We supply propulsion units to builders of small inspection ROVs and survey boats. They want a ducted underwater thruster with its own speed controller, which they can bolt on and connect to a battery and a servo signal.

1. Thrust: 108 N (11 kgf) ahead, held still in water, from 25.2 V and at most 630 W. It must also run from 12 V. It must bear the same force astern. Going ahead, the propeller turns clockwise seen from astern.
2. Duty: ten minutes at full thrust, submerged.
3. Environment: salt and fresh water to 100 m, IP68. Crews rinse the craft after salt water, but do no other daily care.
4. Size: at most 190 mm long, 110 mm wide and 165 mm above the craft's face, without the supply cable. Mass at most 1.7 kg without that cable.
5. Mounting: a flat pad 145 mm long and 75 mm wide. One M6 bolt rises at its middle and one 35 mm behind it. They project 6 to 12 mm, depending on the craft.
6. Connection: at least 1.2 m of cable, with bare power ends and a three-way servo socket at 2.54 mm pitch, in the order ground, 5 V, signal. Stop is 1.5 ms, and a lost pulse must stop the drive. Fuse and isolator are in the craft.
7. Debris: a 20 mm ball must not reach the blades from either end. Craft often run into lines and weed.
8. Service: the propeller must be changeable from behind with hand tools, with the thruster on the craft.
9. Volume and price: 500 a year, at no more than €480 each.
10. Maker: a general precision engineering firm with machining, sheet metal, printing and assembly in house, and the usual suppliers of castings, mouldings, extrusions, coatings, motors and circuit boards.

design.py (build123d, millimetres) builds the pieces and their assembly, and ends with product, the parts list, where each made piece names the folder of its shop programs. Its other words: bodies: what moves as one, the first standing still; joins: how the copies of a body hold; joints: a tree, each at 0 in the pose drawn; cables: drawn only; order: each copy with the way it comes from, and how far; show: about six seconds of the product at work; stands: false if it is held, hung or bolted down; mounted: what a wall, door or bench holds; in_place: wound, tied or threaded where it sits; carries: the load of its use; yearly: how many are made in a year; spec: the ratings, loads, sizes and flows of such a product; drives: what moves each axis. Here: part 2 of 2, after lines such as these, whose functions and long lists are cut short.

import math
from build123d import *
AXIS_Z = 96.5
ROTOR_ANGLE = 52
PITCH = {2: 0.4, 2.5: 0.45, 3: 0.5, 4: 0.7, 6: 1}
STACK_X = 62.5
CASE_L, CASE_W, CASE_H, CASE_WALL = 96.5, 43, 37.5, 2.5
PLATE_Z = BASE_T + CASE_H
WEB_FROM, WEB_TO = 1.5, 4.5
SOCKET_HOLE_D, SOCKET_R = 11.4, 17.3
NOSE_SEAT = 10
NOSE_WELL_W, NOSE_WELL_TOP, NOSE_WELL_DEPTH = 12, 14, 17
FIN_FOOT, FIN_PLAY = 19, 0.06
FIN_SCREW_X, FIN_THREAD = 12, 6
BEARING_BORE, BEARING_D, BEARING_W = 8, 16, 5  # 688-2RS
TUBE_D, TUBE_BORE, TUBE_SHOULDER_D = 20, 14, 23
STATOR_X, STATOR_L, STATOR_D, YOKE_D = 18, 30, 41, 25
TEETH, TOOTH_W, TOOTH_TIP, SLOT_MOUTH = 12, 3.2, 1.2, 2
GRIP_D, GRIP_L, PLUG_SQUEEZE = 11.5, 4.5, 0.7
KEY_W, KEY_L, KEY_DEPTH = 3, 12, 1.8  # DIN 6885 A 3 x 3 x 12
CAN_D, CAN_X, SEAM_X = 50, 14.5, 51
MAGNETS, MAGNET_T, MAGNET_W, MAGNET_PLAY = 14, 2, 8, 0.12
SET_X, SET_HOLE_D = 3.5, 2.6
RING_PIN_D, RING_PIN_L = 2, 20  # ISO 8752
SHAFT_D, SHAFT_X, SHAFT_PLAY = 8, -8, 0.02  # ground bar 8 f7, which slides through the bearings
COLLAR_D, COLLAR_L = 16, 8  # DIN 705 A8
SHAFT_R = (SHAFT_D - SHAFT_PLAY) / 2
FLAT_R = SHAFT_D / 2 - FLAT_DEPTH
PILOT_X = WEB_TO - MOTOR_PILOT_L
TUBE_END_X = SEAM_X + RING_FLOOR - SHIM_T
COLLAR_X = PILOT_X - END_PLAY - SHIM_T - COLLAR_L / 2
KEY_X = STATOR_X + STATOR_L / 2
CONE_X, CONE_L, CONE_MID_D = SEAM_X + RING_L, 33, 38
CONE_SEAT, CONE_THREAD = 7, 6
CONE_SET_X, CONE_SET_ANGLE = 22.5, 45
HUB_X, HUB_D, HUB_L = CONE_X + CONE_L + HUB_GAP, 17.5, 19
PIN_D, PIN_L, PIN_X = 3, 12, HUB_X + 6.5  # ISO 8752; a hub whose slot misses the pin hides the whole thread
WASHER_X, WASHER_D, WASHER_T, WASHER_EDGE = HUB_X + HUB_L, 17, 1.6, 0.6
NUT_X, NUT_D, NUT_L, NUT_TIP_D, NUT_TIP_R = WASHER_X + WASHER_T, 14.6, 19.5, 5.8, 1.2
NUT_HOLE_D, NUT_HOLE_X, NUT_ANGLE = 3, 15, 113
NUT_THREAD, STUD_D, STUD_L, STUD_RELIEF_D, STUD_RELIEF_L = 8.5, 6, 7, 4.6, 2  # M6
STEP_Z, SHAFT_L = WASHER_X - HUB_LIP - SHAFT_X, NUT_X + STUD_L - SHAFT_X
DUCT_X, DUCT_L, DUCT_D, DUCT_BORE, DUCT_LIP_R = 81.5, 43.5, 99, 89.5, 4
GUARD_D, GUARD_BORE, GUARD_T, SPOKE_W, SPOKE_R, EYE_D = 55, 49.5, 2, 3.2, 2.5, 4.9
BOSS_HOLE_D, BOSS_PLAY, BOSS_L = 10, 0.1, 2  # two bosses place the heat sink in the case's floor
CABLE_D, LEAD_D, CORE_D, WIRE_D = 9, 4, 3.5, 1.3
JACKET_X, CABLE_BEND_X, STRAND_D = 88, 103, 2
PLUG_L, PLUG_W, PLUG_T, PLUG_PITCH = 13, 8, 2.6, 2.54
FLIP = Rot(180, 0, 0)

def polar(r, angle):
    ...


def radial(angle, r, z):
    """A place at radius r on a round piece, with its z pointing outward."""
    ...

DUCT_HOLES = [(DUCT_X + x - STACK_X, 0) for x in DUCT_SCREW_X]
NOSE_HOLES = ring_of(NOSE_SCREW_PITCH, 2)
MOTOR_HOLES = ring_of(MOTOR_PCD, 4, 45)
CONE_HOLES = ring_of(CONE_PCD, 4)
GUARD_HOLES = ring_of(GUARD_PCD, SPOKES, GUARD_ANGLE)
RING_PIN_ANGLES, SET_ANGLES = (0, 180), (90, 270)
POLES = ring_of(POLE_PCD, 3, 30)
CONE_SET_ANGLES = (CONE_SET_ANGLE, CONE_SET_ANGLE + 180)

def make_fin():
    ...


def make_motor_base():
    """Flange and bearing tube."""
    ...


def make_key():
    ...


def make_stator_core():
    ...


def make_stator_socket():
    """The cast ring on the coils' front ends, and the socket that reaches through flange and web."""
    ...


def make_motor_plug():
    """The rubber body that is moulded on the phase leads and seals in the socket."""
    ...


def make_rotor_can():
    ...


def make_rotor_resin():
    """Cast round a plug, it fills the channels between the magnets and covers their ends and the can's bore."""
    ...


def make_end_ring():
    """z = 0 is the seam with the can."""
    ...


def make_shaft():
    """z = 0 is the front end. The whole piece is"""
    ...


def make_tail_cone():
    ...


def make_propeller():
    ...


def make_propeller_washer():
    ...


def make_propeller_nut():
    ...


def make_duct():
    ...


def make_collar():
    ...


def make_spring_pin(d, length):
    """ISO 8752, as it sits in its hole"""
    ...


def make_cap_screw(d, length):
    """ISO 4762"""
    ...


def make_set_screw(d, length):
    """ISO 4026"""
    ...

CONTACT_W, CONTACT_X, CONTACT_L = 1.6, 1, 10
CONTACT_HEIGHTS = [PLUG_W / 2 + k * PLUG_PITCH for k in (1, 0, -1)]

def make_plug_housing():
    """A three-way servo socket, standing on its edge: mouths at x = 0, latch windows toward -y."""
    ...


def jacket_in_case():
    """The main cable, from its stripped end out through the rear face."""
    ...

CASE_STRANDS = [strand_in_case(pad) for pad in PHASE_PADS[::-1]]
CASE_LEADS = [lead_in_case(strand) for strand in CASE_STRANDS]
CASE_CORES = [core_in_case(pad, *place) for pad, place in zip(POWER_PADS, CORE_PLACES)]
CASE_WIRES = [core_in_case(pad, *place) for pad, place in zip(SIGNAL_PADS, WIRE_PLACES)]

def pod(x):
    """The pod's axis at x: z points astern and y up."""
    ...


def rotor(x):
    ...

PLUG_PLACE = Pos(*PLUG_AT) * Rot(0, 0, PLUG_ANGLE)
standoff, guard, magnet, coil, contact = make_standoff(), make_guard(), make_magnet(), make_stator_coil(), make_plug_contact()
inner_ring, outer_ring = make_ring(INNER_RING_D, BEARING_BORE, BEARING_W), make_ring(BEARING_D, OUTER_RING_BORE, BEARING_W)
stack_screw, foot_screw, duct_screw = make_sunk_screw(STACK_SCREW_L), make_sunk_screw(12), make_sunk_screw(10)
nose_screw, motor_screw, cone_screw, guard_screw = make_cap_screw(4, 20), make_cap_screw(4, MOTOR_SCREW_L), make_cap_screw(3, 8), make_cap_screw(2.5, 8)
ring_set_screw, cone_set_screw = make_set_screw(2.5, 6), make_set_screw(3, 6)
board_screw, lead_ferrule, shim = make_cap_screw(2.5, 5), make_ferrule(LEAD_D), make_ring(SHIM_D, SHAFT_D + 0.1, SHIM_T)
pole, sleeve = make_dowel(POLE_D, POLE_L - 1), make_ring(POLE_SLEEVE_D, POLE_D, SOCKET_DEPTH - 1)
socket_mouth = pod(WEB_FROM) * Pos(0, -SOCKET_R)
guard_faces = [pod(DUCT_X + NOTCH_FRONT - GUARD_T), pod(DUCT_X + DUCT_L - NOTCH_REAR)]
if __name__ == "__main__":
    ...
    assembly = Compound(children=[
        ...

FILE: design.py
        *[pod(-NOSE_SEAT) * Pos(x, y) * FLIP * nose_screw for x, y in NOSE_HOLES],  # Nose screw
        Location((0, 0, AXIS_Z + FIN_FOOT), (90, 0, 0)) * make_fin(),  # Fin-1
        Location((-FIN_SCREW_X, 0, AXIS_Z + NOSE_WELL_TOP)) * FLIP * make_cap_screw(2, 10),  # Fin screw-1
        pod(WEB_TO) * make_motor_base(),  # Motor base-1
        *[pod(WEB_FROM) * Pos(x, y) * FLIP * motor_screw for x, y in MOTOR_HOLES],  # Motor screw
        pod(KEY_X) * radial(0, TUBE_D / 2 - KEY_DEPTH, 0) * make_key(),  # Stator key-1
        pod(STATOR_X) * make_stator_core(),  # Stator core-1
        *[pod(STATOR_X) * Rot(0, 0, k * 360 / TEETH) * coil for k in range(TEETH)],  # Stator coil
        pod(WEB_FROM) * make_stator_socket(),  # Stator socket-1
        *[socket_mouth * Pos(x, y, 1) * pole for x, y in POLES],  # Stator pin
        socket_mouth * make_motor_plug(),  # Motor plug-1
        *[socket_mouth * Pos(x, y) * sleeve for x, y in POLES],  # Motor plug contact
        *[pod(x) * outer_ring for x in (PILOT_X, TUBE_END_X - BEARING_W)],  # Bearing outer ring
        *[rotor(x) * inner_ring for x in (PILOT_X, TUBE_END_X - BEARING_W)],  # Bearing inner ring
        rotor(SHAFT_X) * make_shaft(),  # Shaft-1
        *[rotor(x) * shim for x in (COLLAR_X + COLLAR_L / 2, TUBE_END_X)],  # Shim
        rotor(COLLAR_X) * make_collar(),  # Collar-1
        rotor(COLLAR_X) * radial(0, FLAT_R + 4, 0) * make_set_screw(4, 4),  # Collar screw-1
        rotor(CAN_X) * make_rotor_can(),  # Rotor can-1
        *[rotor(STATOR_X) * Rot(0, 0, k * 360 / MAGNETS) * magnet for k in range(MAGNETS)],  # Magnet
        rotor(CAN_X) * make_rotor_resin(),  # Rotor resin-1
        rotor(SEAM_X) * make_end_ring(),  # End ring-1
        rotor(SEAM_X) * radial(0, 0, SET_X) * make_spring_pin(RING_PIN_D, RING_PIN_L),  # Ring pin-1
        *[rotor(SEAM_X) * radial(a, SHAFT_R + 6, SET_X) * ring_set_screw for a in SET_ANGLES],  # Ring set screw
        rotor(CONE_X) * make_tail_cone(),  # Tail cone-1
        *[rotor(CONE_X + CONE_SEAT) * Pos(x, y) * cone_screw for x, y in CONE_HOLES],  # Cone screw
        *[rotor(CONE_X) * radial(a, SHAFT_R + 6, CONE_SET_X) * cone_set_screw for a in CONE_SET_ANGLES],  # Cone set screw
        rotor(PIN_X) * radial(0, 0, 0) * make_spring_pin(PIN_D, PIN_L),  # Drive pin-1
        rotor(HUB_X) * make_propeller(),  # Propeller-1
        rotor(WASHER_X) * make_propeller_washer(),  # Propeller washer-1
        rotor(NUT_X) * Rot(0, 0, NUT_ANGLE) * make_propeller_nut(),  # Propeller nut-1
        pod(DUCT_X) * make_duct(),  # Duct-1
        *[Location((STACK_X + x, y, PLATE_Z)) * FLIP * duct_screw for x, y in DUCT_HOLES],  # Duct screw
        *[face * guard for face in guard_faces],  # Guard
        *[guard_faces[0] * Pos(x, y) * FLIP * guard_screw for x, y in GUARD_HOLES],  # Guard screw
        *[guard_faces[1] * Pos(x, y, GUARD_T) * guard_screw for x, y in GUARD_HOLES],  # Guard screw
        PLUG_PLACE * make_plug_housing(),  # Servo plug-1
        *[PLUG_PLACE * Pos(CONTACT_X, 0, z) * contact for z in CONTACT_HEIGHTS],  # Plug contact
    ])


def copies(name, count, first=1):
    return [f"{name}-{k}" for k in range(first, first + count)]


def along(way, count=5):
    """Points of a cable way, each with its direction."""
    return [(way @ (k / (count - 1)), way % (k / (count - 1))) for k in range(count)]


def stations(way):
    """The points of a cable way that is one line and one arc."""
    line, arc = way.order_edges()
    return along(line, 2)[:1] + along(arc, 3)


def backward(row):
    return [(point, -direction) for point, direction in row[::-1]]


def laid(start, points, end=()):
    """A cable that goes on from its fixed start through free points to its fixed end."""
    row = [start[-1][0], *map(Vector, points), *[point for point, _ in end[:1]]]
    steps = [b - a for a, b in zip(row, row[1:])]
    ways = [a * (b.length / a.length) + b * (a.length / b.length) for a, b in zip(steps, steps[1:])] + [steps[-1]]
    return [*start, *zip(row[1:1 + len(points)], ways), *end]


def cable(d, finish, row):
    return {"d": d, "finish": finish, "through": [["frame", [round(v, 2) for v in point], [round(v, 3) for v in direction.normalized()]] for point, direction in row]}


def straight(a, b):
    return along(Edge.make_line(a, b), 2)


# The phase leads leave the motor's plug in a triangle, pass under the nose and hang in a loop.
LEAD_PLACES = [(y, z - SOCKET_R) for y, z in (POLES[1], POLES[0], POLES[2])]
LEAD_LOOPS = [
    [(-12, -2.5, 80.5), (-23, -3, 78), (-32, -3, 69), (-36, -1, 56), (-31, 6, 45), (-18, 11, 39), (-6, 11, 35), (3, 10, 27)],
    [(-12, 2.5, 80.5), (-22, 3, 76), (-28, 4, 65), (-29, 2, 50), (-26, 1, 38), (-16, 2, 34), (-5, 1, 33.5), (3, 0, 27.5)],
    [(-10.5, -1.5, 74), (-17, -6, 65), (-28, -13, 57), (-34, -12, 49), (-29, -7, 42), (-17, -5, 39), (-5, -6, 36), (3, -8, 28)],
]
# The main cable is wound round the case.
CABLE_COIL = [
    (126, -13, 24), (131, -32, 18), (121, -53, 12), (95, -67, 6), (62, -68, 5), (32, -60, 7), (7, -44, 12), (-3, -19, 12), (0, 21, 13), (26, 47, 10),
    (74, 58, 8), (113, 48, 21), (133, 21, 33), (136, -5, 34), (122, -37, 31), (98, -50, 26), (68, -56, 21), (37, -52, 20), (10, -38, 21), (-4, -8, 23),
    (2, 26, 23), (29, 52, 23), (74, 59, 27), (109, 46, 35), (126, 18, 39), (127, -7, 40), (116, -35, 40), (93, -51, 35), (61, -57, 32), (26, -56, 31),
    (-5, -43, 26), (-18, -12, 19), (-11, 24, 16), (9, 58, 17), (53, 82, 17), (104, 86, 13), (147, 68, 8), (172, 40, 7), (187, 6, 6),
]
CABLE_END, CABLE_HEADING = Vector(CABLE_COIL[-1]), (Vector(CABLE_COIL[-1]) - Vector(CABLE_COIL[-2])).normalized()
CORE_ENDS = [[(198, -8, 4)], [(197, -2, 3), (209, -3, 4)]]
BARE_L, FILLER_L = 4, 1.5
SPLICES = [((187, -24, 2), (188, -35, 1.5)), ((189, -24, 3), (190, -35, 2)), ((191, -27, 2), (192, -38, 2))]
SLEEVE_D = 2.3
SERVO_LEAD = [(191, -48, 3), (184, -67, 2), (177, -82, 2), (168, -96, 3)]


def leaving(side, up):
    """Where a core leaves the main cable's free end."""
    return [(CABLE_END + Vector(-CABLE_HEADING.Y, CABLE_HEADING.X, 0) * side + Vector(0, 0, up), CABLE_HEADING)]


def into_plug(z):
    return straight((PLUG_PLACE * Pos(PLUG_L + 1, 0, z)).position, (PLUG_PLACE * Pos(CONTACT_X + CONTACT_L, 0, z)).position)


phase_leads = [laid(straight((WEB_FROM, y, AXIS_Z + z), (WEB_FROM - GRIP_L, y, AXIS_Z + z)), loop, backward(stations(way))) for (y, z), loop, way in zip(LEAD_PLACES, LEAD_LOOPS, CASE_LEADS)]
free_cores = [laid(leaving(*place), points) for place, points in zip(((-1.9, -0.8), (1.9, -0.8)), CORE_ENDS)]
free_wires = [laid(leaving(side, 2.6), [], straight(*splice)[:1]) for side, splice in zip((-1.5, 0, 1.5), SPLICES)]
servo_wires = [laid(straight(*splice)[1:], [(x + k * 0.9, y - k * 0.5, z + k * 0.8) for x, y, z in SERVO_LEAD], into_plug(height)) for k, splice, height in zip((1, 0, -1), SPLICES, CONTACT_HEIGHTS)]

BLACK, SILVER = "#1c1c1e anodised", "aluminium"
ALLOY = "aluminium 6061-T6"
STATOR = "wound stator 41 x 30 for an outer-rotor brushless motor, 12 teeth, 180 rpm a volt, 25.2 V 45 A, dipped in epoxy, with a cast link ring and 3-pole socket"
MOTOR_PLUG = "sealed 3-pole plug, 45 A, moulded on three 2.5 mm2 leads"
BEARING = "sealed stainless ball bearing S688-2RS, 8 x 16 x 5, filled with marine grease"
PLUG = "servo plug, 3-way socket, 2.54 mm, 3 A"
THRUST = 108  # newtons, 11 kgf
ASTERN, AHEAD, UP, DOWN = [1, 0, 0], [-1, 0, 0], [0, 0, 1], [0, 0, -1]
LOCKED = [("Propeller nut", 1, "Shaft-1"), ("Collar screw", 1, "Collar-1"), ("Ring set screw", 2, "End ring-1"), ("Cone screw", 4, "End ring-1"), ("Cone set screw", 2, "Tail cone-1"),
          ("Motor screw", 4, "Motor base-1"), ("Nose screw", 2, "Motor base-1"), ("Fin screw", 1, "Fin-1"), ("Pylon screw", 2, "Pylon-1"), ("Duct screw", 2, "Duct-1"),
          ("Guard screw", 6, "Duct-1"), ("Stack screw", 4, "Upper plate-1")]


def thread(d, start, end, male=False):
    return {"male": male, "d": d, "pitch": PITCH[d], "from": list(start), "to": list(end)}


def outward(angle):
    """The direction from which a radial screw of the rotor comes."""
    return [0, *polar(1, ROTOR_ANGLE + angle)]


def put(names, way, travel):
    return {"put": [names] if isinstance(names, str) else names, "from": way, "travel": travel}


product = {
    "name": "Ducted underwater thruster",
    "yearly": 500,
    "pieces": {
        "Base plate": {"folder": "base_plate", "material": ALLOY, "finish": BLACK},

        "Controller case": {"folder": "controller_case", "material": "aluminium 6063-T6", "finish": SILVER},
        "Heat sink": {"folder": "heat_sink", "material": ALLOY, "finish": SILVER},
        "Standoff": {"folder": "standoff", "material": "stainless steel 316", "finish": "stainless steel"},
        "Upper plate": {"folder": "upper_plate", "material": ALLOY, "finish": BLACK},
        "Pylon": {"folder": "pylon", "material": ALLOY, "finish": BLACK},
        "Nose": {"folder": "nose", "material": ALLOY, "finish": BLACK},
        "Fin": {"folder": "fin", "material": ALLOY, "finish": BLACK},
        "Motor base": {"folder": "motor_base", "material": ALLOY, "finish": BLACK},
        "Shaft": {"folder": "shaft", "material": "stainless steel 316", "finish": "stainless steel",
                  "threads": [thread(STUD_D, (0, 0, SHAFT_L), (0, 0, STEP_Z + STUD_RELIEF_L), True)]},
        "Rotor can": {"folder": "rotor_can", "material": "mild steel S235", "finish": "black paint"},
        "End ring": {"folder": "end_ring", "material": ALLOY, "finish": BLACK},
        "Tail cone": {"folder": "tail_cone", "material": ALLOY, "finish": BLACK},
        "Propeller": {"folder": "propeller", "material": ALLOY, "finish": SILVER},
        "Propeller washer": {"folder": "propeller_washer", "material": ALLOY, "finish": SILVER},
        "Propeller nut": {"folder": "propeller_nut", "material": ALLOY, "finish": SILVER, "threads": [thread(STUD_D, (0, 0, 0), (0, 0, NUT_THREAD))]},
        "Duct": {"folder": "duct", "material": ALLOY, "finish": BLACK},
        "Guard": {"folder": "guard", "material": ALLOY, "finish": BLACK},
        "Controller board": {"folder": "controller_board", "material": "FR4", "finish": "green plastic"},
        "MOSFET": {"bought": "MOSFET CSD18540Q5B, 60 V 100 A, 1.8 milliohm, SON 5 x 6", "finish": "black plastic", "grams": 0.1},
        "Thermal pad": {"bought": "insulating thermal pad 32 x 16 x 1.5, 6 W/mK", "material": "silicone", "finish": "light blue plastic", "grams": 2.2},
        "Potting": {"bought": "black epoxy potting resin", "material": "epoxy", "finish": "black plastic", "grams": 140},
        "Rotor resin": {"bought": "black epoxy potting resin for the rotor", "material": "epoxy", "finish": "black plastic", "grams": 3},
        "Lead ferrule": {"bought": "tinned crimp ferrule 4 x 8", "material": "copper", "finish": "tin", "grams": 0.4},
        "Cable ferrule": {"bought": "tinned crimp ferrule 9 x 8", "material": "copper", "finish": "tin", "grams": 0.9},
        "Stator core": {"bought": STATOR, "material": "electrical steel M270-35A", "finish": "#4f7a4a paint", "grams": 135},
        "Stator coil": {"bought": STATOR, "material": "copper", "finish": "copper", "grams": 6},
        "Stator socket": {"bought": STATOR, "material": "epoxy", "finish": "black plastic", "grams": 9},
        "Stator pin": {"bought": STATOR, "material": "brass C360", "finish": "brass", "grams": 0.4},
        "Motor plug": {"bought": MOTOR_PLUG, "material": "silicone", "finish": "black rubber", "grams": 0.8},
        "Motor plug contact": {"bought": MOTOR_PLUG, "material": "phosphor bronze", "finish": "brass", "grams": 0.2},
        "Magnet": {"bought": "neodymium arc magnet N42SH 30 x 8 x 2 for a brushless motor's rotor, nickel and epoxy coated", "finish": "nickel", "grams": 3.6},
        "Stator key": {"bought": "parallel key DIN 6885 A 3 x 3 x 12", "material": "stainless steel 316", "finish": "stainless steel", "grams": 0.8},
        "Bearing outer ring": {"bought": BEARING, "material": "stainless steel 420", "finish": "stainless steel", "grams": 2.6},
        "Bearing inner ring": {"bought": BEARING, "material": "stainless steel 420", "finish": "stainless steel", "grams": 1.3},
        "Shim": {"bought": "inner-ring shim 8 x 10 x 1", "material": "stainless steel 316", "finish": "stainless steel", "grams": 0.2},
        "Ring pin": {"bought": "spring pin ISO 8752 2 x 20", "material": "stainless spring steel 301", "finish": "stainless steel", "grams": 0.3},
        "Drive pin": {"bought": "spring pin ISO 8752 3 x 12", "material": "stainless spring steel 301", "finish": "stainless steel", "grams": 0.4},
        "Collar": {"bought": "shaft collar DIN 705 A8", "material": "stainless steel 316", "finish": "stainless steel", "grams": 9,
                   "threads": [thread(4, (COLLAR_D / 2, 0, 0), (SHAFT_D / 2, 0, 0))]},
        "Servo plug": {"bought": PLUG, "material": "PBT-GF30", "finish": "black plastic", "grams": 0.3},
        "Plug contact": {"bought": PLUG, "material": "brass C260", "finish": "brass", "grams": 0.1},
        **{name: {"bought": size, "material": "stainless steel 316", "finish": "stainless steel"} for name, size in {
            "Stack screw": "ISO10642 M4x50", "Pylon screw": "ISO10642 M4x12", "Duct screw": "ISO10642 M4x10",
            "Nose screw": "ISO4762 M4x20", "Motor screw": "ISO4762 M4x8", "Cone screw": "ISO4762 M3x8", "Guard screw": "ISO4762 M2.5x8", "Fin screw": "ISO4762 M2x10",
            "Collar screw": "ISO4026 M4x4", "Ring set screw": "ISO4026 M2.5x6", "Cone set screw": "ISO4026 M3x6",
            "Board screw": "ISO4762 M2.5x5", "Pylon dowel": "ISO2338 3x10"}.items()},
    },
    "bodies": {
        "frame": ["Base plate-1"],
        "rotor": ["Shaft-1", "Collar-1", "Collar screw-1", "Rotor can-1", "Rotor resin-1", "End ring-1", "Ring pin-1", "Tail cone-1", "Drive pin-1", "Propeller-1", "Propeller washer-1", "Propeller nut-1",
                  *copies("Shim", 2), *copies("Bearing inner ring", 2), *copies("Magnet", MAGNETS), *copies("Ring set screw", 2), *copies("Cone screw", 4), *copies("Cone set screw", 2)],
    },
    "joins": [
        ["Stator core-1", "Motor base-1", "glue"], ["Rotor can-1", "End ring-1", "glue"],  # retaining compound
        ["Motor plug-1", "Stator socket-1", "press"],
        ["Ring pin-1", "Shaft-1", "press"], ["Drive pin-1", "Shaft-1", "press"],  # spring pins, which a drift takes out again
        *[[name, into, "glue"] for screw, count, into in LOCKED for name in copies(screw, count)],  # medium thread locker, which a key still undoes
        *[[name, "Rotor can-1", "glue"] for name in copies("Magnet", MAGNETS)],
        *[[name, "Motor base-1", "press"] for name in copies("Bearing outer ring", 2)],
        *[[name, "Pylon-1", "press"] for name in copies("Pylon dowel", 2)],
        *[[name, "Controller board-1", "solder"] for name in copies("MOSFET", 6)],
        ["Heat sink-1", "Controller case-1", "glue"],  # heat-conducting epoxy over the whole underside, which seals the floor's two holes
        ["Potting-1", "Controller case-1", "glue"], ["Potting-1", "Controller board-1", "glue"], ["Rotor resin-1", "Rotor can-1", "glue"],  # the resin is cast on
    ],
    "joints": [{"name": "propeller", "type": "hinge", "on": "frame", "moves": "rotor", "at": [KEY_X, 0, AXIS_Z], "axis": AHEAD}],
    # Direct drive: 0.053 N m an ampere gives 1.3 N m at 25 A, and 2.2 N m after losses at 45 A.
    # Held still in water, the propeller is worked out to reach 4000 rpm and 108 N at 25.2 V and 25 A, and 2000 rpm and 27 N at 12 V.
    "drives": [{"joint": "propeller", "by": ["Stator core-1", "Rotor can-1"], "rated": 1.3, "peak": 2.2, "speed": 4000 * 6, "brake": False}],
    # Battery rail: 12 to 25.2 V from the craft's battery, 40 A fuse and isolator; 25 A at full thrust, 45 A at most; red and black 12 AWG cores to J1 and J2.
    # D4 clamps that rail at 42 V; the capacitors on it bear 50 V, the MOSFETs and U5 60 V.
    # Gate rail: 10 V, 0.6 A, from step-down converter U5 to the three half-bridge drivers and to U6.
    # Logic rail: 5 V, 1 A, from step-down converter U6 to the microcontroller, the current amplifier and the servo lead's red wire.
    # Motor: bridge Q1 to Q6, pads J3 to J5, three red 2.5 mm2 silicone leads, primed where they are potted, and the plug under the nose. It has no brake and no encoder: the idle phase tells the rotor's angle.
    # Current: shunts R32 and R33 and amplifier U7 give U1 25 mV an ampere, by which it holds 45 A. At 70 A U7's comparator shuts all three drivers down by itself.
    # Command: servo pulse on the yellow and white wires to J6. The craft's isolator is the stop button.
    # Commutation, the 45 A limit, and the stop at 1.5 ms, at a lost pulse, a stall or overheating, are the work of U1's firmware, which is left out
    # The main cable's five cores are drawn at its two ends only
    "cables": [
        *[cable(LEAD_D, "#c0202a plastic", lead) for lead in phase_leads],
        *[cable(STRAND_D, "aluminium", along(strand)) for strand in CASE_STRANDS],
        cable(CABLE_D, "black plastic", laid(stations(jacket_in_case()), CABLE_COIL)),
        cable(CABLE_D - 1, "white plastic", straight(CABLE_END, CABLE_END + CABLE_HEADING * FILLER_L)),
        *[cable(CORE_D, colour, along(way)) for colour, way in zip(("black plastic", "#c0202a plastic"), CASE_CORES)],
        *[cable(WIRE_D, colour, along(way)) for colour, way in zip(("black plastic", "#c0202a plastic", "white plastic"), CASE_WIRES)],
        *[cable(CORE_D, colour, core) for colour, core in zip(("black plastic", "#c0202a plastic"), free_cores)],
        *[cable(CORE_D - 1, "aluminium", straight(core[-1][0], core[-1][0] + core[-1][1].normalized() * BARE_L)) for core in free_cores],
        *[cable(WIRE_D, colour, wire) for colour, wire in zip(("black plastic", "#c0202a plastic", "white plastic"), free_wires)],
        *[cable(SLEEVE_D, "black plastic", straight(*splice)) for splice in SPLICES],
        *[cable(WIRE_D, colour, wire) for colour, wire in zip(("#6b3a2a plastic", "#c0202a plastic", "#e0a020 plastic"), servo_wires)],
    ],
    "order": [
        {"group": "stator", "steps": [{"put": ["Stator core-1", *copies("Stator coil", TEETH), "Stator socket-1", *copies("Stator pin", 3)]}]},
        {"group": "rotor", "steps": [
            {"put": ["End ring-1"]},
            put("Rotor can-1", AHEAD, 15),
            *[put(name, AHEAD, 40) for name in copies("Magnet", MAGNETS)],
            {"put": ["Rotor resin-1"], "in_place": "poured"},
            put("Shaft-1", AHEAD, 115),
            put("Ring pin-1", outward(0), 40),
            *[put(name, outward(a), 25) for name, a in zip(copies("Ring set screw", 2), SET_ANGLES)],
            put("Shim-2", AHEAD, 65)]},
        {"group": "motor", "steps": [
            {"put": ["Motor base-1"]},
            put(["Bearing outer ring-1", "Bearing inner ring-1"], AHEAD, 10),
            put(["Bearing outer ring-2", "Bearing inner ring-2"], ASTERN, 10),
            put("Stator key-1", [0, 1, 0], 15),
            put("@stator", ASTERN, 40),
            put("@rotor", ASTERN, 65),
            put("Shim-1", AHEAD, 15),
            put("Collar-1", AHEAD, 15),
            put("Collar screw-1", outward(0), 20)]},
        {"group": "nose", "steps": [{"put": ["Nose-1"]}, put("Fin-1", UP, 15), put("Fin screw-1", DOWN, 55)]},
        {"group": "duct", "steps": [{"put": ["Duct-1"]}, put("Guard-1", AHEAD, 10), put(copies("Guard screw", 3), AHEAD, 15)]},
        {"group": "thruster", "steps": [
            {"put": ["Pylon-1"]},
            put(copies("Pylon dowel", 2), DOWN, 15),
            put("@motor", ASTERN, 30),
            put(copies("Motor screw", 4), AHEAD, 20),
            put("Tail cone-1", ASTERN, 65),
            put(copies("Cone screw", 4), ASTERN, 35),
            *[put(name, outward(a), 20) for name, a in zip(copies("Cone set screw", 2), CONE_SET_ANGLES)],
            put("Drive pin-1", outward(0), 20),
            put("Upper plate-1", DOWN, 15),
            put(copies("Pylon screw", 2), DOWN, 20),
            put("@duct", ASTERN, 50),
            put("Duct screw-1", DOWN, 15),
            put("Propeller-1", ASTERN, 40),
            put("Propeller washer-1", ASTERN, 15),
            put("Propeller nut-1", ASTERN, 15),
            put("Duct screw-2", DOWN, 15),
            put("Guard-2", ASTERN, 20),
            put(copies("Guard screw", 3, 4), ASTERN, 20)]},
        {"group": "board", "steps": [{"put": ["Controller board-1"]}, put(copies("MOSFET", 6), DOWN, 5)]},
        # The ferrules are crimped on the phase leads and the main cable, and these are soldered to the board, before it is screwed down; the order lists no cables
        {"group": "bridge", "steps": [{"put": ["Heat sink-1"]}, put("Thermal pad-1", UP, 5), put("@board", UP, 10), put(copies("Board screw", 4), UP, 20)]},
        {"group": "controller", "steps": [
            {"put": ["Controller case-1"]},
            {"put": ["@bridge"], "path": [[0, 0, BOSS_L + 1], [CASE_L, 0, 0]]},
            put(copies("Lead ferrule", 3), AHEAD, 20),
            put("Cable ferrule-1", ASTERN, 25),
            {"put": ["Potting-1"], "in_place": "poured"}]},
        {"put": ["Base plate-1"]},
        put(copies("Standoff", 4), UP, 10),
        put("@controller", UP, 45),
        put("@thruster", UP, 20),
        put(copies("Stack screw", 4), DOWN, 55),
        put(["Motor plug-1", *copies("Motor plug contact", 3)], AHEAD, 20),
        put("@nose", AHEAD, 15),
        put(copies("Nose screw", 2), AHEAD, 45),
        put(["Servo plug-1", *copies("Plug contact", 3)], UP, 10),
    ],
    "show": [{"move": {"propeller": 90}, "seconds": 1}, {"move": {"propeller": 1440}, "seconds": 3, "steady": True}, {"move": {"propeller": 720}, "seconds": 2}],
    "stands": False,
    "mounted": ["Base plate-1"],
    "carries": [{"on": ["Propeller-1"], "newtons": THRUST, "way": AHEAD}],
    "spec": {
        "size": [None, None, AXIS_Z + DUCT_D / 2],
        "grams": 1500,
        "volts": 25.2, "watts": 630, "ip": 68,
        "mates": [["Base plate-1", "M6"]],
        "loads": [{"joint": "propeller", "newton_metres": 2.2}, {"on": "Propeller-1", "newtons": THRUST, "way": ASTERN}],
    },
}
